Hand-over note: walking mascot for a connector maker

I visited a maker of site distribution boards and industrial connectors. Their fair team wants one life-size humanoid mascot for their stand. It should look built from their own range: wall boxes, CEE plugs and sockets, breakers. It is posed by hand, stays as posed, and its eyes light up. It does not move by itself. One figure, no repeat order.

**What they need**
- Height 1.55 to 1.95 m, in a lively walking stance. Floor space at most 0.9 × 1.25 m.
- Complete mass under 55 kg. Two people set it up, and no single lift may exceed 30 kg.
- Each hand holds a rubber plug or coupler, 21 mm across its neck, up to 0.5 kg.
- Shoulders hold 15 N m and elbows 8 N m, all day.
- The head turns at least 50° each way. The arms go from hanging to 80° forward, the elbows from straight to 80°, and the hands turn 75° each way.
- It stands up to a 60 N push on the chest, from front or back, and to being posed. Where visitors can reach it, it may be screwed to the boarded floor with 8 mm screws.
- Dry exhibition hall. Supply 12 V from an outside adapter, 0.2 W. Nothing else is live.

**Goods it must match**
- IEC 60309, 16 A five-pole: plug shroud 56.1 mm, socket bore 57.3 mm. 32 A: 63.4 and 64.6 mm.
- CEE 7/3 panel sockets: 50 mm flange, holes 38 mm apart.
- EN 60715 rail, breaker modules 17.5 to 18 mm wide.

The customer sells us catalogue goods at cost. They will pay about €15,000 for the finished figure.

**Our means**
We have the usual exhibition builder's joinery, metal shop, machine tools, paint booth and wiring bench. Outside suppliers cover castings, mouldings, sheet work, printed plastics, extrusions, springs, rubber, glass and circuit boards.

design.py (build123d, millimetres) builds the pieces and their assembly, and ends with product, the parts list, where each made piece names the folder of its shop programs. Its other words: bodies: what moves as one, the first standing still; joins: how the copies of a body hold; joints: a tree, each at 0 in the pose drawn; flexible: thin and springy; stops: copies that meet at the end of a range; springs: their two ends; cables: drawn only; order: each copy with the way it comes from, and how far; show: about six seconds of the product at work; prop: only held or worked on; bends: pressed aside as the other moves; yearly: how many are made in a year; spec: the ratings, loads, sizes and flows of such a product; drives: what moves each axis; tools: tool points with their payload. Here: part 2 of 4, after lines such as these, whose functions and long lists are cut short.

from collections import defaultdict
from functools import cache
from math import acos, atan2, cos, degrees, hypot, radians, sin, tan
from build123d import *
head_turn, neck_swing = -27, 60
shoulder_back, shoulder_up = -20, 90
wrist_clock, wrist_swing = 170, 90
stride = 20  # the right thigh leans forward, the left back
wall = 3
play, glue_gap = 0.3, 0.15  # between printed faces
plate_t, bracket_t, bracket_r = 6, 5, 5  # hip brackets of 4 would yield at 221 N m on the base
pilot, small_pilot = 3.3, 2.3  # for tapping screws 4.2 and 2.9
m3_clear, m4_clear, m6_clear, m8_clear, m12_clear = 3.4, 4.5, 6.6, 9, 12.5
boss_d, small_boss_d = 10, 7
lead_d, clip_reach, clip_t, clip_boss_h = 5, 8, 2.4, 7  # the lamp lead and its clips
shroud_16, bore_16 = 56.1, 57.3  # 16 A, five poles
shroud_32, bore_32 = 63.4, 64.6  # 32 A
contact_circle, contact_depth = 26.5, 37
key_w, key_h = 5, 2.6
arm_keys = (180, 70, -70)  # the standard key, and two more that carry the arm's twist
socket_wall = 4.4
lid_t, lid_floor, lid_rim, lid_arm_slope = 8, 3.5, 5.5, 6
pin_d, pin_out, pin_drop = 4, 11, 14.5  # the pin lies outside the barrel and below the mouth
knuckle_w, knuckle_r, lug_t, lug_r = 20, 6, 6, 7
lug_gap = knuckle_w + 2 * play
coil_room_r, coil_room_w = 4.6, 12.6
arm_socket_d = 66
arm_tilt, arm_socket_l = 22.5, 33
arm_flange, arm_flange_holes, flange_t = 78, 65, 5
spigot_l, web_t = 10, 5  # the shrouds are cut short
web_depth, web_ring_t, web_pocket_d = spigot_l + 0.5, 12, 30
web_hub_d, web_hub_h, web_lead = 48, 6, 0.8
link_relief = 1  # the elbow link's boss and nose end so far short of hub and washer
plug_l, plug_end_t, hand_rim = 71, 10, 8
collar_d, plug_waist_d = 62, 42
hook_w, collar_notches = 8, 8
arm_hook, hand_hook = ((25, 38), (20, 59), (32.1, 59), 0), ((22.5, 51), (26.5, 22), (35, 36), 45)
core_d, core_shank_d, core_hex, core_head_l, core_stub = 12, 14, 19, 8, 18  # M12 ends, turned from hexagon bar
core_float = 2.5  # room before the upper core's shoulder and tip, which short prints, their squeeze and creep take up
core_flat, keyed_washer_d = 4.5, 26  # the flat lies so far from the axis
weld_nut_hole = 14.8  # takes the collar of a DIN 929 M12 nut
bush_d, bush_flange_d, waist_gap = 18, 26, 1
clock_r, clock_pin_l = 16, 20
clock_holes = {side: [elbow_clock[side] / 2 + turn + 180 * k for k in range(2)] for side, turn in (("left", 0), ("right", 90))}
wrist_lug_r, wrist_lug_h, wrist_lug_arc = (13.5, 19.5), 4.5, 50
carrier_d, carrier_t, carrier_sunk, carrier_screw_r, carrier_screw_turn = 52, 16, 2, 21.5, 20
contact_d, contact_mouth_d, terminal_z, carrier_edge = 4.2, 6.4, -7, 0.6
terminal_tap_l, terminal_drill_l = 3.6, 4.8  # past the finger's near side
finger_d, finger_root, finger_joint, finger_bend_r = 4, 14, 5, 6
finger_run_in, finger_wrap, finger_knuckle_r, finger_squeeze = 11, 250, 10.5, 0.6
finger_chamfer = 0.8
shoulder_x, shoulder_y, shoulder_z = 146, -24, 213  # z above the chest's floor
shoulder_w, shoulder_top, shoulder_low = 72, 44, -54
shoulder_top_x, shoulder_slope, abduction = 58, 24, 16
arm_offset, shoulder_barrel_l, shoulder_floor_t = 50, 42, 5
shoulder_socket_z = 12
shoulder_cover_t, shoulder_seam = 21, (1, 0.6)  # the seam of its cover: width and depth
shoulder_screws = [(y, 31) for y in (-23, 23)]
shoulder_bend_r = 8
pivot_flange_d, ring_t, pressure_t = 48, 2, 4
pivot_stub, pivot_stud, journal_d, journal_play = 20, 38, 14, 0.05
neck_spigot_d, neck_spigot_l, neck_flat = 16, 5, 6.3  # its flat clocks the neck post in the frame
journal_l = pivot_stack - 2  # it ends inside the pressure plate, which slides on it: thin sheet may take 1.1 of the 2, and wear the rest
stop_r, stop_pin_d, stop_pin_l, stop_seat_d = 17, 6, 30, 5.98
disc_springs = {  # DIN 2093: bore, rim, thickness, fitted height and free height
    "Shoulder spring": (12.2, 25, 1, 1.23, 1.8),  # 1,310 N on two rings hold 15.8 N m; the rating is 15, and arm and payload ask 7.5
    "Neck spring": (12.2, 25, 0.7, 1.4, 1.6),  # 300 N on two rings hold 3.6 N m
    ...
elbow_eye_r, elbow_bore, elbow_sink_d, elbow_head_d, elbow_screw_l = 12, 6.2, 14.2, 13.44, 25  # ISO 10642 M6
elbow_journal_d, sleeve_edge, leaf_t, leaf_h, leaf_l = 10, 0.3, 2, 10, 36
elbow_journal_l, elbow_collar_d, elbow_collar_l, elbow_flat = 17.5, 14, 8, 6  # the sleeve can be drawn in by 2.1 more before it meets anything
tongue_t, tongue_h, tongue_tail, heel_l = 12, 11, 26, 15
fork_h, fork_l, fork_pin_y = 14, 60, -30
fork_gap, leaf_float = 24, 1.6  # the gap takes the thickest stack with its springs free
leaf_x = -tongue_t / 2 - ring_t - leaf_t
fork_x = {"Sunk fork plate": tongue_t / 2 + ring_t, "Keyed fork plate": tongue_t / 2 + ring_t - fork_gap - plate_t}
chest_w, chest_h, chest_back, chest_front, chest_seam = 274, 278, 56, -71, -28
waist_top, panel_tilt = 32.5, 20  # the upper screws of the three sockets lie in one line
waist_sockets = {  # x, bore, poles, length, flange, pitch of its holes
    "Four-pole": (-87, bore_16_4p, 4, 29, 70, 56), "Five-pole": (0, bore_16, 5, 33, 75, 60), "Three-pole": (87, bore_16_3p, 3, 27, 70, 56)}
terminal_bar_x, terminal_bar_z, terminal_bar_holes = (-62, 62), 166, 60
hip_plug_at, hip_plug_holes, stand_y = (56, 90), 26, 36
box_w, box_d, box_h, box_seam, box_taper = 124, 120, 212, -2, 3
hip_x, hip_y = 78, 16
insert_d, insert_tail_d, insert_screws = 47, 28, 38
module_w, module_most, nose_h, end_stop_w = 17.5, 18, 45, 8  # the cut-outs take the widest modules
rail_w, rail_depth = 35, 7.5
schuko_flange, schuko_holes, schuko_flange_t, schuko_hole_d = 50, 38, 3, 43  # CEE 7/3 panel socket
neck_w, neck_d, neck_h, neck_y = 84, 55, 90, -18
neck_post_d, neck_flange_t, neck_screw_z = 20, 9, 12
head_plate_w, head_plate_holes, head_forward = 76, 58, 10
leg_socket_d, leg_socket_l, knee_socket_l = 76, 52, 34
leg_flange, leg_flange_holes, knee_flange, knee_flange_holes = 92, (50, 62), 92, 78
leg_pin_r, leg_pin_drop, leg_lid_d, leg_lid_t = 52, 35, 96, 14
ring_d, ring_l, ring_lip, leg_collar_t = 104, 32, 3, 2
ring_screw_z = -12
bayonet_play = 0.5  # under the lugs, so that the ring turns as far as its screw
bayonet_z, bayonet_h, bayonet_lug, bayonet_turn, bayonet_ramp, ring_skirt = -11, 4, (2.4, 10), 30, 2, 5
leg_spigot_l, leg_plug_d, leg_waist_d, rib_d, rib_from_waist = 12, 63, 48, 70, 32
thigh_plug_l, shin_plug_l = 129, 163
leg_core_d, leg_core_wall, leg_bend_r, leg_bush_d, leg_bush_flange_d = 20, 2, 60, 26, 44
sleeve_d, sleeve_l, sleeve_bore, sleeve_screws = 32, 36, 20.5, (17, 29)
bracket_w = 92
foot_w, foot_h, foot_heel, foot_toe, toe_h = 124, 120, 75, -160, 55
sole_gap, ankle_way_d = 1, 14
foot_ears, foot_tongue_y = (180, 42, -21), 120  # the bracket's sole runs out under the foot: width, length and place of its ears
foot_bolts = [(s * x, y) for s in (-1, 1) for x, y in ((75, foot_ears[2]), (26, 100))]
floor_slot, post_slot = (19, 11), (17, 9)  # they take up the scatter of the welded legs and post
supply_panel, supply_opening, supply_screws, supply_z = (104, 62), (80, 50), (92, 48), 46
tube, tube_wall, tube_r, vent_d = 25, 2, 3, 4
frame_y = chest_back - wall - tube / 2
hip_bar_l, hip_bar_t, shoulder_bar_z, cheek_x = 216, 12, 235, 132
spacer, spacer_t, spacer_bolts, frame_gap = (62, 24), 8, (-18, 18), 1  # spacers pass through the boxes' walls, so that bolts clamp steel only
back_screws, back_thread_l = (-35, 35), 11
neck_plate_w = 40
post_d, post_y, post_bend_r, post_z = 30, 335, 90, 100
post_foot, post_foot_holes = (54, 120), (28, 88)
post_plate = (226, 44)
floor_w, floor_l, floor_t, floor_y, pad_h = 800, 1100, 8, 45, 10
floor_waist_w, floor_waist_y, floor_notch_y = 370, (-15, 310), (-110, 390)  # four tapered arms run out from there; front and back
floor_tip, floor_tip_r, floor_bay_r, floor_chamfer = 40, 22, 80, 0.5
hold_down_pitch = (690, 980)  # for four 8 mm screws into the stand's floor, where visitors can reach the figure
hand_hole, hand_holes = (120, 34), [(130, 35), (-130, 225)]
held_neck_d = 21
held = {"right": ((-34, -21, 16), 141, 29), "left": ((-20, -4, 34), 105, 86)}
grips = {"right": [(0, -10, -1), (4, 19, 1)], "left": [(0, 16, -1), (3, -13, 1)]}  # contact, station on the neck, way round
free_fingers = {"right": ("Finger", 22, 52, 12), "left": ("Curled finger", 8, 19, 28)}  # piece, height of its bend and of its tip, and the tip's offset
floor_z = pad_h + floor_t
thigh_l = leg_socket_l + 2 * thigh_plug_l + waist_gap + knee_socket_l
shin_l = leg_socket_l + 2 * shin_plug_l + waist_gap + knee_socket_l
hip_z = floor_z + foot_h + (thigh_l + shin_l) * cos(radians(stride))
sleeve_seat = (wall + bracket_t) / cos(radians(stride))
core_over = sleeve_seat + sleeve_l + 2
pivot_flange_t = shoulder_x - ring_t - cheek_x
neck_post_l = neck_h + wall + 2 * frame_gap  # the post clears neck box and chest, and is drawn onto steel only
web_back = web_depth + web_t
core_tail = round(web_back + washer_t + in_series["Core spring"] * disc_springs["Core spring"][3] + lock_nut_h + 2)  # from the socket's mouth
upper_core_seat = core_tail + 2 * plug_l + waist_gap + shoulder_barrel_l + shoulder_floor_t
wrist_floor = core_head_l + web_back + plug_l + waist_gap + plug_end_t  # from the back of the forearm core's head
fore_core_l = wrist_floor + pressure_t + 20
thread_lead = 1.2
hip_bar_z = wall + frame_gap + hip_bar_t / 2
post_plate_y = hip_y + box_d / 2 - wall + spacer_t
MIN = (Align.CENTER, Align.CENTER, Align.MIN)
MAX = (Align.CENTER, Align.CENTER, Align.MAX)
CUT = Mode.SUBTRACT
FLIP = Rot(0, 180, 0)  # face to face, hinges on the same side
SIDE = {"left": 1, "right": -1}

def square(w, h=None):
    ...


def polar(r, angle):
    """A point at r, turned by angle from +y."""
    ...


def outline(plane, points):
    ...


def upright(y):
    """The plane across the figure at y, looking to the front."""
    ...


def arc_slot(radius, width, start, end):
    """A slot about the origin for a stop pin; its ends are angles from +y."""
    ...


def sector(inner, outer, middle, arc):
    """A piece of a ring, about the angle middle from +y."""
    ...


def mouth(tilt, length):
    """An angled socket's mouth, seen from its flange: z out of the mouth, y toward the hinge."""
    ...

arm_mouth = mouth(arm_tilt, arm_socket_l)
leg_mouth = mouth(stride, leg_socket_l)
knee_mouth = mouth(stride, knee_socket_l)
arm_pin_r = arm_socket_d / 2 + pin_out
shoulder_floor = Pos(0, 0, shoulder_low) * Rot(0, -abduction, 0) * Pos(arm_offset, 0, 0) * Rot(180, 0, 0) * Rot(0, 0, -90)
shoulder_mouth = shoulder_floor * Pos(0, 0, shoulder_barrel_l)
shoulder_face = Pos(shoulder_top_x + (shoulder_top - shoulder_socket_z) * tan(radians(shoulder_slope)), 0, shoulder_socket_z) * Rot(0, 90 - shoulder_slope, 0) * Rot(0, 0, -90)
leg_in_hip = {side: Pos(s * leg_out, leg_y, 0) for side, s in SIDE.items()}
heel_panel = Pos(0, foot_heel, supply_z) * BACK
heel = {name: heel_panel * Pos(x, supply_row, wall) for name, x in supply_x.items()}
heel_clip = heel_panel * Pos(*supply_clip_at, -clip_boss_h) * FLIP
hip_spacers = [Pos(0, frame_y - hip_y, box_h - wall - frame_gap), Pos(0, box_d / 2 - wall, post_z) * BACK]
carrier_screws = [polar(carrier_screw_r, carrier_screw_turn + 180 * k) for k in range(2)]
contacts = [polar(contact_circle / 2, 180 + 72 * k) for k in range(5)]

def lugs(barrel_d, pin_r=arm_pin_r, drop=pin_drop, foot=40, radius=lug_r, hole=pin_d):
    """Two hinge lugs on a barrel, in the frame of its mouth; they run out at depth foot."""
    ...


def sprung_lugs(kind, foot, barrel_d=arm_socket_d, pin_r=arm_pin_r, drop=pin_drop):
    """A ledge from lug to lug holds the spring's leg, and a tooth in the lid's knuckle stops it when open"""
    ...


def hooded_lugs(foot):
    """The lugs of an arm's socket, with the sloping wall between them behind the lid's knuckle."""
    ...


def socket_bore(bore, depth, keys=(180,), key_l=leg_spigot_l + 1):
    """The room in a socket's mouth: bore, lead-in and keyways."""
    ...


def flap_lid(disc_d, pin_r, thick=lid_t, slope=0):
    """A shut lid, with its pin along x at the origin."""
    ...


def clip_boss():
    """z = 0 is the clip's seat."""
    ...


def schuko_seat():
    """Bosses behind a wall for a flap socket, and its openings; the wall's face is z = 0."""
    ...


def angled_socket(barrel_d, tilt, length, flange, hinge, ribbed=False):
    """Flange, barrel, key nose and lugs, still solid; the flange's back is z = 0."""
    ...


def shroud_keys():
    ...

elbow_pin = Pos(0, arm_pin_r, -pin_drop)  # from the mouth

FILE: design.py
def make_elbow_socket():
    """Solid, with pockets for the fork plates and the pressure leaf, and a flat for the tongue's heel"""
    with BuildPart() as flat:
        with Locations((0, arm_socket_d / 2, -2)):
            Box(-2 * min(fork_x.values()), 10, 42, align=(Align.CENTER, Align.MAX, Align.MAX))
    with BuildPart() as part:
        add(angled_socket(arm_socket_d, arm_tilt, arm_socket_l, arm_flange, flat.part, ribbed=True))
        with Locations(arm_mouth):
            add(socket_bore(bore_16, 3), mode=CUT)
        with Locations(arm_mouth * elbow_pin):
            with Locations(*[(x + plate_t / 2, 0, 0) for x in fork_x.values()]):
                Box(plate_t + 2 * glue_gap, fork_l + 1, fork_h + 2 * glue_gap, align=(Align.CENTER, Align.MAX, Align.CENTER), mode=CUT)
            with Locations((leaf_x + leaf_t / 2, 0, 0)):
                Box(leaf_t + 2 * leaf_float, leaf_l + 1, leaf_h + 2 * play, align=(Align.CENTER, Align.MAX, Align.CENTER), mode=CUT)
            with Locations((fork_x["Sunk fork plate"] - fork_gap / 2, 0, 0)):
                Cylinder(elbow_eye_r + 0.5, fork_gap, rotation=(0, 90, 0), mode=CUT)
            with Locations((0, fork_pin_y, 0)):
                Cylinder(pin_d / 2, arm_socket_d, rotation=(0, 90, 0), mode=CUT)
        with Locations(FLIP * arm_mouth):  # room for the core's end and its nut
            Cylinder(11.5, core_tail - 4, align=MAX, mode=CUT)
            Cylinder(9.5, core_tail + core_float, align=MAX, mode=CUT)
        with Locations(*square(arm_flange_holes)):
            Hole(m4_clear / 2, flange_t + 1)
    return part.part


def fork_plate():
    """The elbow's axis is z; -x runs into the socket and y out of its mouth."""
    with BuildPart() as part:
        with BuildSketch():
            Circle(elbow_eye_r)
            Polygon((-pin_out, fork_h / 2), (-pin_out, -25), (-7, -25), (0, 0), align=None)
            make_hull()
            split(bisect_by=Plane.YZ.offset(-pin_out))
            with Locations((-pin_out + 2, 0)):
                RectangleRounded(fork_l - pin_out + 2, fork_h, 1.5, align=(Align.MAX, Align.CENTER))
            with Locations((fork_pin_y, 0)):
                Circle(pin_d / 2, mode=CUT)
        extrude(amount=plate_t)
    return part.part


def make_sunk_fork_plate():
    with BuildPart() as part:
        add(fork_plate())
        with Locations((0, 0, plate_t)):
            CounterSinkHole(elbow_bore / 2, elbow_sink_d / 2, counter_sink_angle=90)
    return part.part


def make_keyed_fork_plate():
    """The sleeve's collar slides in it, and cannot turn."""
    with BuildPart() as part:
        add(fork_plate())
        extrude(d_hole(elbow_collar_d, elbow_flat), plate_t, mode=CUT)
    return part.part


def make_pressure_leaf():
    """The fork's cross pin keeps it from turning, so that nothing slips on the springs."""
    with BuildPart() as part:
        with BuildSketch():
            Circle(elbow_eye_r)
            RectangleRounded(leaf_l, leaf_h, 2, align=(Align.MAX, Align.CENTER))
            Circle(elbow_journal_d / 2 + 0.1, mode=CUT)
            with Locations((fork_pin_y, 0)):
                Circle(pin_d / 2 + 0.15, mode=CUT)
        extrude(amount=leaf_t)
    return part.part


def elbow_sleeve_profile():
    """(r, z) from the journal's end to the collar's back."""
    r, collar, edge = (elbow_journal_d - journal_play) / 2, elbow_collar_d / 2, sleeve_edge
    return [(r - edge, elbow_journal_l), (r, elbow_journal_l - edge), (r, 0), (collar - edge, 0), (collar, -edge), (collar, edge - elbow_collar_l), (collar - edge, -elbow_collar_l)]


def make_elbow_sleeve():
    """The tongue's journal, and the nut that sets the friction: the screw draws its collar, at z = 0, onto the springs, and a set screw locks the two.
    Without the screw it slides out through the keyed plate, which frees tongue, washers and springs while the fork stays in its socket."""
    with BuildPart() as part:
        revolve(outline(Plane.XZ, [(0, elbow_journal_l), *elbow_sleeve_profile(), (0, -elbow_collar_l)]), Axis.Z)
        with Locations((0, elbow_flat, 0)):
            Box(elbow_collar_d, elbow_collar_d, elbow_collar_l, align=(Align.CENTER, Align.MIN, Align.MAX), mode=CUT)
        Hole(3)  # M6
    return part.part


tongue_top = pin_drop + lid_t + tongue_h / 2
tongue_screw = Pos(-arm_pin_r, tongue_top) * Rot(-90, 0, 0)


def make_elbow_tongue():
    """Laid out as the fork plates are. Its heel meets the socket's flat when the arm is straight."""
    low, end = tongue_top - tongue_h, -arm_pin_r - tongue_tail
    with BuildPart() as part:
        with BuildSketch() as sketch:
            Polygon((0, -pin_out), (heel_l, -pin_out), (heel_l, 0), (knuckle_r, low), (knuckle_r, tongue_top), (end, tongue_top), (end, low), (-8, low), (-8, 0), (0, 0), align=None)
            fillet(sketch.vertices().sort_by_distance((-8, low, 0))[0], 3)
            fillet(sketch.vertices().group_by(Axis.X)[0] + sketch.vertices().group_by(Axis.X)[-1], 1.5)
            Circle(elbow_eye_r)
            Circle(elbow_journal_d / 2, mode=CUT)
        extrude(amount=tongue_t / 2, both=True)
        with Locations(tongue_screw):
            Hole(3, tongue_h + 1)
    return part.part


def make_elbow_link():
    """Two shut lids back to back, in one piece with the second lid's arm."""
    r, s, face = arm_socket_d / 2 + 1, shroud_16 / 2, pin_drop + 2 * lid_t
    boss, nose = lid_t + web_depth - web_hub_h - link_relief, lid_t + web_back - link_relief
    with BuildPart() as discs:
        revolve(outline(Plane.XZ, [(0, -lid_t), (r, -lid_t), (r, -1.5), (r - 1.5, 0), (r, 1.5), (r, lid_t), (s, lid_t),
                                   (s, lid_t + spigot_l - 0.8), (s - 0.8, lid_t + spigot_l), (s - wall, lid_t + spigot_l), (s - wall, lid_t),
                                   (13, lid_t), (13, boss), (core_shank_d / 2, boss), (core_shank_d / 2, nose), (0, nose)]), Axis.Z)
        with Locations(Pos(0, 0, lid_t) * FLIP):
            add(shroud_keys())
    with BuildPart() as part:
        with Locations((0, -arm_pin_r, pin_drop + lid_t)):
            add(discs.part)
        with BuildSketch(Plane.YZ):
            Polygon((r - arm_pin_r - 5, pin_drop), (knuckle_r, pin_drop), (knuckle_r, face + pin_drop), (-knuckle_r, face + pin_drop), (-knuckle_r, face), (r - arm_pin_r - 5, face), align=None)
            with Locations((0, face + pin_drop)):
                Circle(knuckle_r)
                Circle(pin_d / 2, mode=CUT)
        extrude(amount=knuckle_w / 2, both=True)
        with BuildSketch(Plane.YZ), Locations((knuckle_r, tongue_top)):
            Rectangle(knuckle_r + arm_pin_r + tongue_tail + 1, tongue_h + 2 * glue_gap, align=(Align.MAX, Align.MAX))
            Rectangle(knuckle_r + pin_out + 1, tongue_top, align=(Align.MAX, Align.MAX))
        extrude(amount=tongue_t / 2 + play, both=True, mode=CUT)
        with Locations((0, 0, face + pin_drop + pin_d / 2 + 1.5)):
            Box(coil_room_w, 2 * knuckle_r, knuckle_r, align=MIN, mode=CUT)  # clears the socket's tooth
        with Locations((0, -arm_pin_r, tongue_top)):
            Cylinder(m6_clear / 2, 30, align=MIN, mode=CUT)
    return part.part


def make_friction_washer():
    return washer(elbow_journal_d + 0.4, 2 * elbow_eye_r, ring_t)


def make_end_friction_washer():
    """It lies past the sleeve's end, and the screw centres it."""
    return washer(elbow_bore + 0.2, 2 * elbow_eye_r, ring_t)


def plug_housing(nose, hook):
    """nose is the profile ahead of the collar."""
    r, waist, floor = collar_d / 2, plug_waist_d / 2, plug_l - plug_end_t
    foot, root, tip, turn = hook
    way = 1 if root[1] > foot[1] else -1
    crest = (tip[0], tip[1] - 3 * way)
    with BuildPart() as part:
        with BuildSketch(Plane.YZ.rotated((0, 0, turn))):
            with BuildLine():
                Polyline(foot, root, tip, crest)
                RadiusArc(crest, foot, -40 * way)
            make_face()
        extrude(amount=hook_w / 2, both=True)
        revolve(outline(Plane.XZ, [*nose, (r, 0), (r, 5), (r - 1.2, 6.5), (r - 1.8, 21), (r - 3.2, 22.5),
                                   (waist, plug_l - 5), (waist + 1.2, plug_l - 4), (waist + 1.2, plug_l - 0.6), (waist + 0.6, plug_l),
                                   (bush_d / 2 + play, plug_l), (bush_d / 2 + play, floor), (waist - wall + 0.5, floor), (r - 6, 21)]), Axis.Z)
    return part.part


def keyed_plug():
    r = shroud_16 / 2
    with BuildPart() as part:
        add(plug_housing([(r - wall, -spigot_l), (r - 0.8, -spigot_l), (r, 0.8 - spigot_l), (r, 0)], arm_hook))
        add(shroud_keys())
    return part.part


def make_arm_plug():
    with BuildPart() as part:
        add(keyed_plug())
        with Locations(*[(*polar(clock_r, angle), plug_l) for side in SIDE for angle in clock_holes[side]]):
            Hole(pin_d / 2, plug_end_t + 1)
    return part.part


def make_wrist_plug():
    with BuildPart() as part:
        add(keyed_plug())
        with BuildSketch(Plane.XY.offset(plug_l)):  # the wrist's stop
            add(sector(*wrist_lug_r, wrist_clock, wrist_lug_arc))
        extrude(amount=wrist_lug_h)
    return part.part


def make_hand_plug():
    r, seat = carrier_d / 2 + play, carrier_sunk + carrier_t - hand_rim
    with BuildPart() as part:
        add(plug_housing([(r, 14), (r, 0.8 - hand_rim), (r + 0.8, -hand_rim), (collar_d / 2 - 1.5, -hand_rim), (collar_d / 2 - 1.5, 0)], hand_hook))
        with BuildSketch(), PolarLocations(collar_d / 2, collar_notches, 180 / collar_notches):
            Rectangle(2, 4)  # grip notches in the collar
        extrude(amount=7, mode=CUT)
        with BuildSketch(Plane.XY.offset(seat)):
            with PolarLocations(carrier_screw_r + 1.5, 2, 90 - carrier_screw_turn):
                SlotOverall(small_boss_d + 3, small_boss_d)
        extrude(amount=12.5)
        with Locations(*[(-x, y, seat) for x, y in carrier_screws]):
            Hole(small_pilot / 2, 10.5)
        with BuildSketch(Plane.XY.offset(plug_l)):
            add(sector(wrist_lug_r[0] - play, wrist_lug_r[1] + play, 0, 2 * wrist_swing + wrist_lug_arc))
        extrude(amount=-wrist_lug_h, mode=CUT)
    return part.part


def make_contact_carrier():
    """Its face is z = 0. Each finger is held by a terminal screw."""
    with BuildPart() as part:
        Cylinder(carrier_d / 2, carrier_t, align=MAX)
        chamfer(part.edges().filter_by(GeomType.CIRCLE), carrier_edge)
        with Locations(*contacts):
            CounterSinkHole(contact_d / 2, contact_mouth_d / 2, counter_sink_angle=90)
        with Locations(*carrier_screws):
            Hole(m3_clear / 2)
        with Locations(*terminal_screws):
            Cylinder(2, 14, align=MIN, mode=CUT)
            Cylinder(2, terminal_tap_l, align=MAX, mode=CUT)
            Cylinder(1.65, terminal_drill_l, align=MAX, mode=CUT)
    return part.part


terminal_screws = [Rot(0, 0, 180 + 72 * k) * Pos(0, contact_circle / 2 + finger_d / 2, terminal_z) * Rot(-90, 0, 0) for k in range(5)]


def wire_form(path, d, inside=0):
    with BuildPart() as part:
        with BuildSketch(Plane(path @ 0, z_dir=path % 0)):
            Circle(d / 2)
            if inside:
                Circle(inside / 2, mode=CUT)
        sweep(path=path)
    return part.part


def finger_form(path):
    with BuildPart() as part:
        add(wire_form(path, finger_d))
        chamfer(part.faces().filter_by(GeomType.PLANE).edges(), finger_chamfer)
    return part.part


def finger_path(side):
    _, bend, tip, aside = free_fingers[side]
    with BuildLine() as line:
        FilletPolyline((0, 0, -finger_root), (0, 0, bend), (0, aside, tip), radius=finger_bend_r)
    return line.wire()


def held_place(side):
    at, bearing, tilt = held[side]
    return Pos(*at) * Rot(0, 0, bearing) * Rot(tilt, 0, 0)


def grip_path(side, k):
    """A finger that runs out of its contact, turns toward what the hand holds and wraps its neck, which it presses at three places."""
    contact, station, way = grips[side][k]
    plane = Plane(held_place(side) * Pos(0, 0, station))
    root, joint = Vector(*contacts[contact], -finger_root), Vector(*contacts[contact], finger_joint)
    knee = plane.to_local_coords(joint)
    r = (held_neck_d + finger_d) / 2 - finger_squeeze
    touch = degrees(atan2(-knee.X, knee.Y) + way * acos(r / hypot(knee.X, knee.Y)))
    first, tip = (plane.from_local_coords(polar(r, touch + way * turn)) for turn in (0, finger_wrap))
    knuckles = [plane.from_local_coords(polar(r / cos(radians(finger_wrap / 4)), touch + way * finger_wrap * f)) for f in (0.25, 0.75)]
    run_in = first + (plane.from_local_coords((knee.X, knee.Y)) - first).normalized() * finger_run_in
    with BuildLine() as line:
        FilletPolyline(root, joint, run_in, first, radius=finger_bend_r)
        FilletPolyline(first, *knuckles, tip + (tip - knuckles[1]).normalized() * finger_d / 2, radius=finger_knuckle_r)
    return line.wire()


def make_finger():
    return finger_form(finger_path("right"))


def make_curled_finger():
    return finger_form(finger_path("left"))


def make_left_thumb():
    return finger_form(grip_path("left", 0))


def make_left_forefinger():
    return finger_form(grip_path("left", 1))


def make_right_thumb():
    return finger_form(grip_path("right", 0))


def make_right_forefinger():
    return finger_form(grip_path("right", 1))


# ======== Shoulders

def shoulder_block(inset, floor):
    """The wedge of the housing, or with an inset the room in it, which is open toward the chest."""
    a, b = tan(radians(abduction)), tan(radians(shoulder_slope))
    top, low = shoulder_top - inset, shoulder_low + floor / cos(radians(abduction))
    out = shoulder_top_x + shoulder_top * b - inset / cos(radians(shoulder_slope))
    corner_z = (low + a * out) / (1 + a * b)
    with BuildPart() as part:
        extrude(outline(Plane.XZ, [(0, top), (0, low), (out - b * corner_z, corner_z), (out - b * top, top)]), shoulder_w / 2 - inset, both=True)
        if not inset:
            fillet([e for e in part.edges() if e.center().X > 1], 3.5)
    return part.part


def make_shoulder_housing():
    """A wall socket with a flap socket on its face. The pivot is the x axis, and x points outward."""
    bosses, holes = schuko_seat()
    seam_top = shoulder_seam[1] - (shoulder_top - shoulder_socket_z) / cos(radians(shoulder_slope)) - shoulder_cover_t * tan(radians(shoulder_slope))
    with BuildPart() as room:
        add(shoulder_block(wall, shoulder_floor_t))
        with BuildSketch(Plane.YZ.offset(plate_t)), Locations(*[(y * 1.2, z + 4) for y, z in shoulder_screws]):
            RectangleRounded(20, 18, 4)
        extrude(amount=16, mode=CUT)
    with BuildPart() as part:
        add(shoulder_block(0, 0))
        with Locations(shoulder_mouth):
            Cylinder(arm_socket_d / 2, shoulder_barrel_l + 1, align=MAX)
            with Locations((0, 2 - arm_socket_d / 2, 0)):
                Cylinder(4.5, shoulder_barrel_l + 1, align=MAX)
            add(hooded_lugs(shoulder_barrel_l + 1))
            add(socket_bore(bore_16, shoulder_barrel_l, arm_keys), mode=CUT)
        add(room.part, mode=CUT)
        with Locations(shoulder_floor):
            Hole(core_hex / 2 + 2.5, shoulder_floor_t + 1)
        with Locations(shoulder_face):
            add(bosses)
            add(holes, mode=CUT)
        with Locations(Plane.YZ.offset(30)):
            Cylinder(10, 60, align=MIN, mode=CUT)  # way for a socket wrench's extension, under the flap socket
        with Locations(Plane.YZ.offset(plate_t)), Locations(*shoulder_screws):
            Hole(pilot / 2, 12)
        with BuildSketch(Plane(shoulder_face * Pos(0, 0, -shoulder_cover_t))), Locations((0, seam_top)):  # seam of the cover, over the top and down both sides
            Rectangle(2 * shoulder_w, 3 * shoulder_w)
            RectangleRounded(shoulder_w - 2 * shoulder_seam[1], 2 * shoulder_w, 3.5, align=(Align.CENTER, Align.MIN), mode=CUT)
        extrude(amount=shoulder_seam[0] / 2, both=True, mode=CUT)
        for s in (-1, 1):  # latch slot and notch of the cover
            with Locations(shoulder_floor * Pos(s * shoulder_w / 2, 3, -7)):
                Box(2, 32, 2.5, mode=CUT)
            with Locations((62, s * shoulder_w / 2, 8)):
                Box(9, 2, 7, mode=CUT)
    return part.part


def bent_strip(points, width, thick=bracket_t, radius=bracket_r):
    """A strip along an open middle line in the XZ plane, with its bends rounded."""
    with BuildPart() as part:
        with BuildLine(Plane.XZ) as line:
            FilletPolyline(*points, radius=radius + thick / 2)
        path = line.wire()
        with BuildSketch(Plane(path @ 0, x_dir=(0, 1, 0), z_dir=path % 0)):
            Rectangle(width, thick)
        sweep(path=path)
    return part.part


shoulder_bracket_w = shoulder_w - 2 * wall - 1
shoulder_bracket_line = [(plate_t / 2, shoulder_top - wall - play),
                         (plate_t / 2, shoulder_low + plate_t / 2 * tan(radians(abduction)) + (shoulder_floor_t + plate_t / 2) / cos(radians(abduction))),
                         tuple((shoulder_floor * Pos(0, 20, -shoulder_floor_t - plate_t / 2)).position)[::2]]
stop_middle = (shoulder_up + shoulder_back) / 2  # the stop pin stands over the axis when the arm is in the middle of its range


def shoulder_slot():
    half = (shoulder_up - shoulder_back) / 2 - 0.7
    return arc_slot(stop_r, stop_pin_d + 0.4, -half, half)


def make_shoulder_bracket():
    with BuildPart() as part:
        add(bent_strip(shoulder_bracket_line, shoulder_bracket_w, plate_t, shoulder_bend_r))
        with BuildSketch(Plane.YZ):
            Circle(journal_d / 2)
            add(shoulder_slot())
            with Locations(*shoulder_screws):
                Circle(m4_clear / 2)
        extrude(amount=plate_t, mode=CUT)
        with Locations(shoulder_floor):
            Hole(weld_nut_hole / 2, shoulder_floor_t + plate_t + 1)
    return part.part


def pinned_disc(thick, bore):
    """The stop pin keeps it from turning."""
    with BuildPart() as part:
        Cylinder(pivot_flange_d / 2, thick, align=MIN)
        Hole(bore / 2)
        with Locations((0, stop_r)):
            Hole(stop_pin_d / 2 + 0.2)
    return part.part


def make_friction_ring():
    return pinned_disc(ring_t, journal_d + 1)


def make_pressure_plate():
    return pinned_disc(pressure_t, journal_d + 0.3)


def pivot_profile(flange_t, shank_l):
    """(r, z) of a pivot, from the end of its M12 stud to the end of its M12 stub; the friction face is z = 0."""
    r, flange, end = core_d / 2, pivot_flange_d / 2, -flange_t - shank_l
    journal = (journal_d - journal_play) / 2
    shank = [(neck_post_d / 2, -flange_t), (neck_post_d / 2, end), (neck_spigot_d / 2, end), (neck_spigot_d / 2, end - neck_spigot_l)] if shank_l else []
    return [(0, pivot_stud), (r - thread_lead, pivot_stud), (r, pivot_stud - thread_lead), (r, journal_l),
            (journal - 0.4, journal_l), (journal, journal_l - 0.4), (journal, 0),
            (flange - 0.5, 0), (flange, -0.5), (flange, 0.5 - flange_t), (flange - 0.5, -flange_t), *shank,
            (r, end - neck_spigot_l * bool(shank_l)), (r, end - pivot_stub + thread_lead), (r - thread_lead, end - pivot_stub), (0, end - pivot_stub)]


shoulder_pivot = (pivot_flange_t, 0)
neck_post = (neck_flange_t, neck_post_l)


def pivot(sizes):
    with BuildPart() as part:
        revolve(outline(Plane.XZ, pivot_profile(*sizes)), Axis.Z)
        with Locations((0, stop_r)):
            Hole(stop_seat_d / 2, sizes[0] + 1)
    return part.part


def make_shoulder_pivot():
    return pivot(shoulder_pivot)


def make_neck_post():
    with BuildPart() as part:
        add(pivot(neck_post))
        with Locations((0, neck_flat, -neck_flange_t - neck_post_l)):
            Box(neck_spigot_d, neck_spigot_d, neck_spigot_l, align=(Align.CENTER, Align.MIN, Align.MAX), mode=CUT)
    return part.part


def make_head_plate():
    with BuildPart() as part:
        with BuildSketch():
            RectangleRounded(head_plate_w, head_plate_w, 6)
            Circle(journal_d / 2, mode=CUT)
            add(arc_slot(stop_r, stop_pin_d + 0.4, -neck_swing + 0.7, neck_swing - 0.7), mode=CUT)
            with Locations(*square(head_plate_holes)):
                Circle(m4_clear / 2, mode=CUT)
        extrude(amount=plate_t)
    return part.part


def core_end(end, shoulder, way):
    """(r, z) from the tip of an M12 end to the shank's shoulder; way is 1 if z rises from the tip."""
    r, shank = core_d / 2, core_shank_d / 2
    return [(r - thread_lead, end), (r, end + way * thread_lead), (r, shoulder), (shank - 0.5, shoulder), (shank, shoulder + way * 0.5)]


upper_core_hex = (core_tail + plug_l + waist_gap + plug_end_t + 3, upper_core_seat)
upper_core_shank = [*core_end(0, core_tail - web_back + core_float, 1), (core_shank_d / 2, upper_core_hex[0])]
upper_core_stub = [(core_d / 2 - thread_lead, upper_core_seat + core_stub), (core_d / 2, upper_core_seat + core_stub - thread_lead), (core_d / 2, upper_core_seat)]
fore_core_shank = [*core_end(fore_core_l, wrist_floor - 2, -1), (core_shank_d / 2, core_head_l)]


def core(hexagon_span, *profiles):
    with BuildPart() as part:
        with BuildSketch(Plane.XY.offset(hexagon_span[0])):
            RegularPolygon(core_hex / 2, 6, major_radius=False)
        extrude(amount=hexagon_span[1] - hexagon_span[0])
        for profile in profiles:
            revolve(outline(Plane.XZ, [(0, profile[0][1]), *profile, (0, profile[-1][1])]), Axis.Z)
    return part.part


def make_upper_arm_core():
    """z = 0 is its end at the elbow. The hexagon is drawn onto the shoulder bracket with 50 N m, and the seat opens at 85 N m of bending."""
    return core(upper_core_hex, upper_core_shank, upper_core_stub)


def make_forearm_core():
    """z = 0 is the back of its head. A flat along its end keys the wrist's washer."""
    with BuildPart() as part:
        add(core((0, core_head_l), fore_core_shank))
        with Locations((0, core_flat, wrist_floor - 2)):
            Box(core_d, core_d, fore_core_l, align=(Align.CENTER, Align.MIN, Align.MIN), mode=CUT)
    return part.part


def d_hole(d, flat):
    """A laser-cut hole for a shaft of diameter d with a flat toward +y."""
    with BuildSketch() as sketch:
        Circle(d / 2 + 0.15)
        with Locations((0, flat + 0.15)):
            Rectangle(2 * d, d, align=(Align.CENTER, Align.MIN), mode=CUT)
    return sketch.sketch


def make_keyed_washer():
    with BuildPart() as part:
        Cylinder(keyed_washer_d / 2, pressure_t, align=MIN)
        extrude(d_hole(core_d, core_flat), pressure_t, mode=CUT)
    return part.part


def bush_profile(bore, d, flange_d):
    half, g = plug_end_t - 1 + waist_gap / 2, waist_gap / 2
    upper = [(bore / 2, half), (d / 2 - 0.5, half), (d / 2, half - 0.5), (d / 2, g), (flange_d / 2, g)]
    return upper + [(r, -z) for r, z in reversed(upper)]


arm_bush = (core_shank_d + 0.1, bush_d, bush_flange_d)
leg_bush = (leg_core_d + 0.3, leg_bush_d, leg_bush_flange_d)


def make_arm_bush():
    with BuildPart() as part:
        revolve(outline(Plane.XZ, bush_profile(*arm_bush)), Axis.Z)
    return part.part


def make_leg_bush():
    with BuildPart() as part:
        revolve(outline(Plane.XZ, bush_profile(*leg_bush)), Axis.Z)
    return part.part


# ======== Legs

def make_leg_socket():
    """The watertight socket at hip and ankle. Its lugs stand behind the plug's locking ring."""
    with BuildPart() as part:
        with Locations(leg_mouth):
            Cylinder(leg_socket_d / 2, leg_socket_l + 25, align=MAX)
            add(sprung_lugs("plug", leg_socket_l + 12, leg_socket_d, leg_pin_r, leg_pin_drop))
            with Locations(*bayonets):
                Box(bayonet_lug[1], 2 * bayonet_lug[0], bayonet_h, align=MIN)
        split(bisect_by=Plane.XY.offset(1))
        with BuildSketch():
            RectangleRounded(leg_flange, leg_flange, 10)
        extrude(amount=flange_t)
        with Locations(*square(*leg_flange_holes)):
            Cylinder(boss_d / 2, 12, align=MIN)
            Cylinder(pilot / 2, 10.5, align=MIN, mode=CUT)
        with Locations(leg_mouth):
            add(socket_bore(bore_32, leg_socket_l + 25), mode=CUT)
            with Locations(ring_screw * Pos(0, 0, -3)):
                Hole(small_pilot / 2, 8)
    return part.part


ring_screw = Pos(leg_socket_d / 2 + play + wall, 0, ring_screw_z) * Rot(0, 90, 0)
ramps = [Rot(0, 0, turn) * Pos(0, 0, bayonet_z) * Rot(0, -bayonet_ramp, 0) for turn in (0, 180)]
bayonets = [ramp * Pos(0, leg_socket_d / 2, 0) for ramp in ramps]


def make_locking_ring():
    """In the frame of the socket's mouth. Two ramps run under the socket's lugs and keep its lip over the plug's collar; a screw fixes it, and keeps visitors from undoing it."""
    r, bore, top = ring_d / 2, leg_socket_d / 2 + play, leg_collar_t + ring_lip
    low = top - ring_l
    with BuildPart() as part:
        revolve(outline(Plane.XZ, [(rib_d / 2 + 0.5, leg_collar_t), (rib_d / 2 + 0.5, top), (r - 6, top), (r - 5, top - 8), (r - 1, top - 9),
                                   (r - 1, low), (r - 1 - wall, low), (r - 1 - wall, top - 12),
                                   (bore + ring_skirt, top - 12), (bore + ring_skirt, -20), (bore + 0.7, -20), (bore, -19), (bore, leg_collar_t)]), Axis.Z)
        with BuildSketch(Plane.XY.offset(top - 9)), PolarLocations(r - 1.5, 12, 15):
            Circle(2.2)  # grip ribs
        extrude(amount=13 - ring_l)
        for ramp in [Pos(0, 0, -bayonet_play) * at for at in ramps]:
            extrude(ramp * sector(bore - 2, bore + bayonet_lug[0] + 0.6, bayonet_turn / 2, bayonet_turn + 18), bayonet_h + 2, mode=CUT)
            extrude(ramp * sector(bore - 2, bore + bayonet_lug[0] + 0.6, bayonet_turn, 18), -12, mode=CUT)
        with Locations(ring_screw):
            Hole(m3_clear / 2, wall + 1)
            Cylinder(3.3, 15, align=MIN, mode=CUT)
    return part.part


def make_knee_socket():
    barrel = bore_32 + 2 * socket_wall
    with BuildPart() as part:
        add(angled_socket(barrel, stride, knee_socket_l, knee_flange, lugs(barrel, barrel / 2 + pin_out, 8, foot=46)))
        with Locations(knee_mouth):
            add(socket_bore(bore_32, knee_socket_l + 25), mode=CUT)
        with Locations(*square(knee_flange_holes)):
            Hole(m4_clear / 2, flange_t + 1)
    return part.part


def leg_plug(length):
    s, r, waist, rib = shroud_32 / 2, leg_plug_d / 2, leg_waist_d / 2, length - rib_from_waist
    floor, bore = length - plug_end_t, leg_bush_d / 2 + play
    with BuildPart() as part:
        revolve(outline(Plane.XZ, [(s - wall, -leg_spigot_l), (s - 0.8, -leg_spigot_l), (s, 0.8 - leg_spigot_l), (s, 0),
                                   (leg_socket_d / 2 - 0.5, 0), (leg_socket_d / 2 - 0.5, leg_collar_t), (r + 1, leg_collar_t), (r + 1, 20), (r, 21),
                                   (r - 0.5, rib - 2), (rib_d / 2, rib - 1.2), (rib_d / 2, rib + 1.2), (r - 1, rib + 2), (waist, length),
                                   (bore, length), (bore, floor), (waist - wall + 1.2, floor), (r - 0.5 - wall, rib)]), Axis.Z)
        with Locations((0, -s, 0)):
            Box(key_w, 2 * key_h, leg_spigot_l - 1, align=MAX)
    return part.part


def make_thigh_plug():
    return leg_plug(thigh_plug_l)


def make_shin_plug():
    return leg_plug(shin_plug_l)


def leg_core_path():
    """The right leg's core, with the knee at the origin."""
    up, down = thigh_l + core_over, shin_l + core_over
    with BuildLine() as line:
        FilletPolyline((0, *polar(up, -stride)), (0, 0, 0), (0, *polar(down, 180 + stride)), radius=leg_bend_r)
    return line.wire()


def make_right_leg_core():
    return wire_form(leg_core_path(), leg_core_d, leg_core_d - 2 * leg_core_wall)


def make_left_leg_core():
    with BuildPart() as part:
        with Locations((0, 0, -shin_l - core_over)):
            Cylinder(leg_core_d / 2, thigh_l + shin_l + 2 * core_over, align=MIN)
        Hole(leg_core_d / 2 - leg_core_wall)
    return part.part


def make_leg_sleeve():
    """z = 0 is the middle of its mitred foot."""
    with BuildPart() as part:
        Cylinder(sleeve_d / 2, 2 * sleeve_l)
        split(bisect_by=Plane(Rot(-stride, 0, 0)))
        Hole(sleeve_bore / 2, 2 * sleeve_l)
        with Locations(*[(0, 0, z) for z in sleeve_screws]):
            Cylinder(3, sleeve_d + 2, rotation=(0, 90, 0), mode=CUT)
    return part.part


def leg_holes(lean):
    """Where a leg meets its bracket: the way for the core, and the flange's screws. lean is 1 if the core runs in toward +y, or -1."""
    with BuildSketch() as sketch:
        with Locations((0, 2 * lean)):
            SlotOverall(25, leg_core_d + 1.5, rotation=90)
        with Locations(*square(*leg_flange_holes)):
            Circle(m4_clear / 2)
    return sketch.sketch


# Middle lines of the two C-brackets: (depth, height)
hip_web, hip_top = box_d / 2 - wall - bracket_t / 2, box_h - wall - frame_gap - bracket_t / 2
hip_bracket_line = [(-55, wall + bracket_t / 2), (hip_web, wall + bracket_t / 2), (hip_web, hip_top), (12, hip_top)]
foot_bracket_line = [(52, bracket_t / 2), (-54, bracket_t / 2), (-54, foot_h - wall - bracket_t / 2), (42, foot_h - wall - bracket_t / 2)]


def hip_bracket(side):
    with BuildPart() as part:
        add(bent_strip(hip_bracket_line, bracket_w), rotation=(0, 0, 90))
        extrude(leg_in_hip[side] * leg_holes(-SIDE[side]), wall + bracket_t, mode=CUT)
        with Locations(*hip_spacers), Locations(*[(x, 0) for x in spacer_bolts]):
            Hole(m8_clear / 2, bracket_t + 1)
    return part.part


def make_left_hip_bracket():
    return hip_bracket("left")


def make_right_hip_bracket():
    return hip_bracket("right")


def make_spacer():
    with BuildPart() as part:
        with BuildSketch():
            RectangleRounded(*spacer, 4)
            with Locations(*[(x, 0) for x in spacer_bolts]):
                Circle(m8_clear / 2, mode=CUT)
        extrude(amount=spacer_t)
    return part.part


def foot_sole(more=0):
    """The ears and the tongue by which a foot is bolted down from above."""
    with BuildSketch() as sketch:
        with Locations((0, foot_ears[2])):
            RectangleRounded(foot_ears[0], foot_ears[1] + 2 * more, 6)
        with Locations((0, foot_tongue_y)):
            RectangleRounded(bracket_w + 2 * more, foot_tongue_y, 6, align=(Align.CENTER, Align.MAX))
    return sketch.sketch


def slots(spots, size):
    """Slots along y."""
    with BuildSketch() as sketch:
        with Locations(*spots):
            SlotOverall(*size, rotation=90)
    return sketch.sketch


def make_foot_bracket():
    with BuildPart() as part:
        add(bent_strip(foot_bracket_line, bracket_w), rotation=(0, 0, 90))
        extrude(foot_sole(), bracket_t)
        extrude(slots(foot_bolts, floor_slot), bracket_t, mode=CUT)
        extrude(Pos(0, 0, foot_h) * leg_holes(1), -wall - bracket_t, mode=CUT)
        with Locations(*square(*leg_flange_holes)):
            Hole(ankle_way_d / 2, 10)  # ways for the ankle's screws and their driver
    return part.part

ankle_sleeve = Pos(0, 0, foot_h) * Rot(stride, 0, 0) * Rot(180, 0, 0) * Pos(0, 0, sleeve_seat)


def foot():
    side = [(foot_heel, sole_gap), (foot_heel, foot_h), (-62, foot_h), (foot_toe, toe_h), (foot_toe, sole_gap)]
    with BuildPart() as part:
        extrude(outline(Plane.YZ, side), foot_w / 2, both=True)
        fillet([e for e in part.edges() if e.center().Z > sole_gap + 1], 8)
        offset(amount=-wall, openings=part.faces().sort_by(Axis.Z)[0])
        extrude(foot_sole(1), bracket_t + sole_gap, mode=CUT)
        with Locations((0, 0, foot_h)):
            Hole(15, wall + 1)
            with Locations(*square(*leg_flange_holes)):
                Hole(m4_clear / 2, wall + 1)
        with Locations(*[ankle_sleeve * Pos(0, 0, z) * Rot(0, 90, 0) for z in sleeve_screws]):
            Cylinder(4, foot_w, align=MIN, mode=CUT)  # ways to the set screws
    return part.part


def make_right_foot():
    return foot()


def make_left_foot():
    with BuildPart() as part:
        add(foot())
        with Locations(heel_panel):
            Box(*supply_opening, wall, align=MAX, mode=CUT)
            with Locations(*square(*supply_screws)):
                Cylinder(small_boss_d / 2, 9, align=MAX)
                Hole(small_pilot / 2, 8)
    return part.part


def make_supply_panel():
    """It comes off the left heel with jack, fuse holder and switch. Drawn in the foot's frame."""
    with BuildPart() as part:
        with BuildSketch(Plane(heel_panel)):
            RectangleRounded(*supply_panel, 4)
            with Locations(*square(*supply_screws)):
                Circle(m3_clear / 2, mode=CUT)
        extrude(amount=wall)
        with Locations(heel_clip):
            add(clip_boss())
            Hole(small_pilot / 2, clip_boss_h + 1)
        for name, d in (("jack", 8), ("fuse", 12)):
            with Locations(heel[name]):
                Hole(d / 2 + play, wall + 1)
        with Locations(heel["switch"]):
            Box(19.4, 13.1, 2 * wall + 2, mode=CUT)
    return part.part


# ======== Steel frame and stand

def square_tube(length):
    with BuildPart() as part:
        with BuildSketch():
            RectangleRounded(tube, tube, tube_r)
            RectangleRounded(tube - 2 * tube_wall, tube - 2 * tube_wall, tube_r - tube_wall, mode=CUT)
        extrude(amount=length / 2, both=True)
    return part.part


spine_l = chest_h - wall - frame_gap - plate_t - hip_bar_z - hip_bar_t / 2
shoulder_bar_l = cheek_x - plate_t - tube / 2
frame_bolts = [s * hip_x + x for s in (-1, 1) for x in spacer_bolts]
back_holes = [Pos(0, tube / 2, z) * Rot(-90, 0, 0) for z in back_screws]


def make_spine():
    with BuildPart() as part:
        add(square_tube(spine_l))
        with Locations(upright(-tube / 2)):
            Hole(vent_d / 2, tube_wall + 1)  # vent for welding
    return part.part


def make_shoulder_bar():
    with BuildPart() as part:
        add(square_tube(shoulder_bar_l))
        with Locations(upright(-tube / 2)):
            Hole(vent_d / 2, tube_wall + 1)  # vent for welding
    return part.part


def make_hip_bar():
    """Flat bar, since the chest's bolts would crush a tube."""
    with BuildPart() as part:
        Box(hip_bar_t, tube, hip_bar_l)
        with Locations(*[Pos(0, 0, z) * Rot(0, 90, 0) for z in frame_bolts]):
            Hole(m8_clear / 2)
        with Locations(*back_holes):
            Hole(2, back_thread_l)
            Hole(1.65, back_thread_l + 2)
    return part.part


def make_cheek():
    """x is the figure's y, y its height; the pivot is at the origin."""
    back, bar = frame_y + tube / 2 - shoulder_y, shoulder_bar_z - shoulder_z
    with BuildPart() as part:
        with BuildSketch():
            with Locations((back, bar + tube / 2 + 1)):
                RectangleRounded(back + 27, bar + tube / 2 + 28, 4, align=(Align.MAX, Align.MAX))
            Circle(m12_clear / 2, mode=CUT)
            with Locations(polar(stop_r, -stop_middle)):
                Circle(stop_pin_d / 2 + 0.25, mode=CUT)
        extrude(amount=plate_t / 2, both=True)
    return part.part


def make_neck_plate():
    with BuildPart() as part:
        with BuildSketch():
            with Locations((0, -22)):
                RectangleRounded(neck_plate_w, frame_y + tube / 2 - neck_y + 22, 4, align=(Align.CENTER, Align.MIN))
            add(d_hole(neck_spigot_d, neck_flat), mode=CUT)
        extrude(amount=plate_t)
    return part.part


def post_path():
    top = hip_z + post_z - floor_z - plate_t
    with BuildLine() as line:
        FilletPolyline((0, 0, 0), (0, 0, top), (0, post_plate_y + plate_t - post_y, top), radius=post_bend_r)
    return line.wire()


def make_post():
    return wire_form(post_path(), post_d, post_d - 2 * tube_wall)


post_foot_screws = square(*post_foot_holes)


def make_post_foot():
    with BuildPart() as part:
        with BuildSketch():
            RectangleRounded(*post_foot, 8)
            add(slots(post_foot_screws, floor_slot), mode=CUT)
            Circle(m8_clear / 2, mode=CUT)  # vents the post
        extrude(amount=plate_t)
    return part.part


def make_post_plate():
    with BuildPart() as part:
        with BuildSketch():
            RectangleRounded(*post_plate, 8)
            add(slots([(x, 0) for x in frame_bolts], post_slot), mode=CUT)
        extrude(amount=plate_t)
    return part.part


def foot_place(side):
    forward = (thigh_l * -SIDE[side] - shin_l) * sin(radians(stride))
    return Pos(SIDE[side] * hip_x, hip_y, floor_z) * leg_in_hip[side] * Pos(0, -forward, 0)


floor_holes = {side: [tuple((foot_place(side) * Pos(x, y)).position)[:2] for x, y in foot_bolts] for side in SIDE}
floor_holes["post"] = [(x, post_y + y) for x, y in post_foot_screws]
hold_down_holes = [(x, floor_y + y) for x, y in square(*hold_down_pitch)]


def make_floor_plate():
    """Legs and post are bolted to it from above; it travels by itself, by its hand holes. It rests on the ends of its arms only, and sags by half of the pads' height."""
    side, front, back = floor_w / 2, floor_y - floor_l / 2, floor_y + floor_l / 2
    half = [(side - floor_tip, front), (side, front), (side, front + floor_tip), *[(floor_waist_w / 2, y) for y in floor_waist_y],
            (side, back - floor_tip), (side, back), (side - floor_tip, back)]
    with BuildPart() as part:
        with BuildSketch() as sketch:
            Polygon((0, floor_notch_y[0]), *half, (0, floor_notch_y[1]), *[(-x, y) for x, y in reversed(half)], align=None)
            fillet([v for v in sketch.vertices() if abs(v.X) <= floor_waist_w / 2 + 1], floor_bay_r)
            fillet([v for v in sketch.vertices() if abs(v.X) >= side - floor_tip - 1], floor_tip_r)
            with Locations(*hand_holes):
                SlotOverall(*hand_hole, rotation=90, mode=CUT)
            with Locations(*hold_down_holes):
                Circle(m8_clear / 2, mode=CUT)
        extrude(amount=floor_t)
        chamfer(part.edges().filter_by(Plane.XY), floor_chamfer)  # every cut edge, on both faces
        with Locations(*[spot for spots in floor_holes.values() for spot in spots]):
            Hole(4)  # M8
    return part.part


# ======== Bought parts

def pan_screw(d, length, head_d, head_h, point=0.0):
    """Cross-recessed pan head; with a point it cuts its own thread."""
    r, tip = d / 2, [(d / 10, -length), (d / 2, point - length)] if point else [(d / 2 - 0.45, -length), (d / 2, 0.45 - length)]
    with BuildPart() as part:
        revolve(outline(Plane.XZ, [(0, -length), *tip, (r, 0), (head_d / 2, 0), (head_d / 2, 0.55 * head_h), (0.33 * head_d, head_h), (0, head_h)]), Axis.Z)
        with BuildSketch(Plane.XY.offset(head_h)):
            Rectangle(0.5 * head_d, 0.22 * d)
            Rectangle(0.22 * d, 0.5 * head_d)
        extrude(amount=-0.5 * head_h, mode=CUT)
    return part.part


def tapping_screw(d, length):
    return pan_screw(d, length, round(1.9 * d, 1), 0.83 * d, 0.8 * d)


def socket_screw(d, length, head, key, top):
    """head: (r, z) of the head's outline, from the shank up to its top."""
    with BuildPart() as part:
        revolve(outline(Plane.XZ, [(0, -length), (d / 2 - 0.6, -length), (d / 2, 0.6 - length), *head, (0, top)]), Axis.Z)
        with BuildSketch(Plane.XY.offset(top)):
            RegularPolygon(key / 2, 6, major_radius=False)
        extrude(amount=-0.6 * key, mode=CUT)
    return part.part


def button_screw(d, length, key):
    r, h = 0.875 * d, 0.55 * d
    return socket_screw(d, length, [(d / 2, 0), (r, 0), (r, 0.15 * h), (0.9 * r, 0.4 * h), (0.68 * r, 0.78 * h), (0.45 * r, h)], key, h)


def sunk_screw(d, length, head_d, key):
    return socket_screw(d, length, [(d / 2, (d - head_d) / 2), (head_d / 2, 0)], key, 0)


def set_screw(d, length):
    return socket_screw(d, length, [(d / 2, 0)], d / 2, 0)


def hexagon(flats, height):
    corner = flats / 2 / cos(radians(30))
    edge = (corner - flats / 2) * 0.8
    with BuildPart() as part:
        with BuildSketch():
            RegularPolygon(flats / 2, 6, major_radius=False)
        extrude(amount=height)
        revolve(outline(Plane.XZ, [(0, 0), (0.49 * flats, 0), (corner + 0.2, edge + 0.2),
                                   (corner + 0.2, height - edge - 0.2), (0.49 * flats, height), (0, height)]), Axis.Z, mode=Mode.INTERSECT)
    return part.part


def hex_bolt(length):
    with BuildPart() as part:
        add(hexagon(13, 5.3))
        Cylinder(4, length, align=MAX)
        chamfer(part.edges().sort_by(Axis.Z)[0], 0.6)
    return part.part


def nut(d, flats, height, collar=0.0):
    with BuildPart() as part:
        add(hexagon(flats, height))
        if collar:
            with Locations((0, 0, height)):
                Cone(0.47 * flats, 0.4 * flats, collar, align=MIN)
        Hole(d / 2, 2 * flats)
    return part.part


def make_weld_nut():
    """DIN 929 M12; its collar centres it in the plate."""
    with BuildPart() as part:
        add(hexagon(19, 10))
        Cylinder(weld_nut_hole / 2 - 0.05, 1.25, align=MAX)
        Hole(core_d / 2, 20)
    return part.part


def washer(bore, d, thick):
    with BuildPart() as part:
        Cylinder(d / 2, thick, align=MIN)
        Hole(bore / 2)
    return part.part


def disc_spring(name):
    """DIN 2093, as fitted: its rim lies on z = 0."""
    bore, d, thick, height, _ = disc_springs[name]
    cone = height - thick
    with BuildPart() as part:
        revolve(outline(Plane.XZ, [(bore / 2, cone), (d / 2 - 1, 0), (d / 2, 0), (d / 2, thick), (bore / 2 + 1, height), (bore / 2, height)]), Axis.Z)
    return part.part


def dowel(d, length, bore=0.0):
    with BuildPart() as part:
        Cylinder(d / 2, length, align=MIN)
        chamfer(part.edges().filter_by(GeomType.CIRCLE), d / 10)
        if bore:
            Hole(bore / 2)
    return part.part


def make_rubber_pad():
    with BuildPart() as part:
        Cone(12.6, 15, pad_h, align=MAX)
    return part.part


def schuko_hinge():
    return Pos(0, 30, 8.5)


def make_flap_socket():
    with BuildPart() as part:
        with BuildSketch():
            RectangleRounded(schuko_flange, schuko_flange, 3)
            with Locations(*square(schuko_holes)):
                Circle(m3_clear / 2, mode=CUT)
        extrude(amount=schuko_flange_t)
        Cylinder(22.5, 9, align=MIN)
        Cylinder(21, 11, align=MAX)
        Cylinder(14, 20, align=MAX)
        with BuildSketch(Plane.YZ.offset(12.7), Plane.YZ.offset(-15.7)):
            Polygon((19, 0), (30, 0), (34, 5), (34, 12), (26, 12), (19, 5), align=None)
        extrude(amount=3)
        with Locations(schuko_hinge()):
            Cylinder(1.5, 28, rotation=(0, 90, 0))
        with Locations((0, 0, 9)):
            Hole(19.5, 17.5)
        with Locations((-9.5, 0), (9.5, 0)):
            Hole(2.75, 17)
    return part.part


def make_flap():
    with BuildPart() as part:
        with Locations((0, 0, 9)):
            Cylinder(23.5, 4, align=MIN)
        fillet(part.edges().sort_by(Axis.Z)[-1], 2)
        with Locations((0, -20, 9)):
            Box(28, 11, 3, align=MIN)
        with BuildSketch(Plane.YZ):
            Polygon((18, 9), (30, 9), (30, 12.9), (18, 12.9), align=None)
            with Locations((30, 8.5)):
                Circle(4.5)
                Circle(1.6, mode=CUT)
        extrude(amount=12.5, both=True)
    return part.part


def contact_insert(d, poles, circle, length):
    """Its face is z = 0; the earth contact lies toward -y."""
    with BuildPart() as part:
        Cylinder(d / 2, length, align=MAX)
        chamfer(part.edges().sort_by(Axis.Z)[-1], 1)
        with Locations(*[polar(circle / 2, 180 + 360 * k / poles) for k in range(1, poles)]):
            Hole(3, length - 6)
        with Locations(polar(circle / 2, 180)):
            Hole(4, length - 6)
    return part.part


def make_socket_insert():
    with BuildPart() as part:
        add(contact_insert(insert_d, 5, contact_circle, contact_depth - 1))
        with Locations((0, 0, 1 - contact_depth)):
            Cylinder(insert_tail_d / 2, 5, align=MAX)
            with Locations(*[(s * insert_screws / 2, 0) for s in (-1, 1)]):
                Cylinder(small_pilot / 2, 9, align=MIN, mode=CUT)
    return part.part


def panel_socket(kind):
    _, bore, poles, length, flange, holes = waist_sockets[kind]
    barrel = bore + 2 * socket_wall
    with BuildPart() as part:
        add(angled_socket(barrel, panel_tilt, length, flange, lugs(barrel, barrel / 2 + pin_out, foot=length + 10)))
        Cylinder(23, 16, align=MAX)
        with BuildSketch(Plane(mouth(panel_tilt, length) * Location(Plane.YZ))):  # hood behind the lid's knuckle
            Polygon((barrel / 2 - 2, -pin_drop - lug_r), (barrel / 2 + pin_out + 1, -pin_drop - lug_r), (barrel / 2, -length - 6), (barrel / 2 - 2, -length - 6), align=None)
        extrude(amount=lug_gap / 2 + 1, both=True)
        with Locations(mouth(panel_tilt, length)):
            add(socket_bore(bore, 15), mode=CUT)
            with Locations((0, 0, -1)):
                add(contact_insert(bore - 10, poles, 0.46 * bore, 15))
            with Locations((0, barrel / 2 + pin_out, -pin_drop)):
                Cylinder(pin_d / 2 - 0.1, lug_gap + 2 * lug_t - 2, rotation=(0, 90, 0))
                with Locations((-lug_gap / 2 - 2.5, 0), (lug_gap / 2 + 2.5, 0)):
                    Cylinder(pin_d / 2 + 1, 4, rotation=(0, 90, 0))
        with Locations(*square(holes)):
            Hole(m4_clear / 2, flange_t + 1)
    return part.part


def panel_lid(bore):
    barrel = bore + 2 * socket_wall
    return flap_lid(barrel + 3, barrel / 2 + pin_out, thick=10)


def rail_part(profile, width):
    """What clips onto a rail, whose face is z = 0."""
    with BuildPart() as part:
        with BuildSketch(Plane.YZ):
            Polygon(*profile, align=None)
            Rectangle(rail_w + 0.1, 1.05, align=(Align.CENTER, Align.MAX), mode=CUT)
            Rectangle(rail_w - 1.2, 6, align=(Align.CENTER, Align.MAX), mode=CUT)
            with Locations((-rail_w / 2 - 2.2, 4), (rail_w / 2 + 2.2, 4)):
                Rectangle(1.6, 19, mode=CUT)  # frees the two catches
            with Locations((-rail_w / 2 + 0.4, 0), (rail_w / 2 - 0.4, 0)):
                Rectangle(0.9, 13.5, align=(Align.CENTER, Align.MIN), mode=CUT)
        extrude(amount=width / 2, both=True)
    return part.part


def make_end_stop():
    return rail_part([(-24, -5.5), (24, -5.5), (24, 20), (16, 28), (-16, 28), (-24, 20)], end_stop_w)


def make_breaker():
    with BuildPart() as part:
        add(rail_part([(-42, -5.5), (42, -5.5), (42, 44), (nose_h / 2, 44), (nose_h / 2, 62), (-nose_h / 2, 62), (-nose_h / 2, 44), (-42, 44)], module_w))
        chamfer(part.faces().sort_by(Axis.Z)[-1].edges().filter_by(Axis.Y), 0.5)
        with Locations((0, -33, 44), (0, 33, 44)):
            Hole(3.5, 6)
        with Locations((0, -2, 62)):
            Box(11, 16, 5, align=MAX, mode=CUT)
    return part.part


def make_breaker_toggle():
    with BuildPart() as part:
        with BuildSketch(Plane.YZ):
            with BuildLine():
                Polyline((5.5, 62), (5.5, 57), (-9.5, 57), (-9.5, 62))
                ThreePointArc((-9.5, 62), (-2, 66), (5.5, 62))
            make_face()
        extrude(amount=5.4, both=True)
        extrude(outline(Plane.YZ, [(-9, 62.3), (-3, 63), (-6, 70), (-11, 69)]), module_w / 2 - 0.2, both=True)
    return part.part


def din_rail(length, holes):
    with BuildPart() as part:
        half = [(rail_w / 2, 0), (12.5, 0), (12.5, 1 - rail_depth), (0, 1 - rail_depth), (0, -rail_depth), (13.5, -rail_depth), (13.5, -1), (rail_w / 2, -1)]
        extrude(outline(Plane.YZ, half), length / 2, both=True)
        mirror(about=Plane.XZ)
        with Locations((-holes / 2, 0), (holes / 2, 0)):
            Hole(2.6)
    return part.part


def make_terminal_bar():
    with BuildPart() as part:
        Box(terminal_bar_holes + 10, 10, 3, align=MIN)
        Box(terminal_bar_holes - 10, 8, 12, align=MIN)
        with Locations((-terminal_bar_holes / 2, 0), (terminal_bar_holes / 2, 0)):
            Hole(m3_clear / 2)
        with Locations((0, 0, 7)), GridLocations(7, 0, 7, 1):
            Cylinder(2.2, 10, rotation=(90, 0, 0), mode=CUT)
    return part.part


def make_lead_header():
    with BuildPart() as part:
        Box(hip_plug_holes + 8, 10, 3, align=MIN)
        Box(16, 20, 13, align=MIN)
        with Locations((-hip_plug_holes / 2, 0), (hip_plug_holes / 2, 0)):
            Hole(m3_clear / 2)
        with Locations((0, -6, 3)):
            Box(12, 8, 8, align=MIN, mode=CUT)
    return part.part


def make_lead_plug():
    with BuildPart() as part:
        with Locations((0, -6, 3)):
            Box(11.9, 8, 7.9, align=MIN)
        with Locations((0, -17, 1)):
            Box(14, 14, 12, align=MIN)
    return part.part
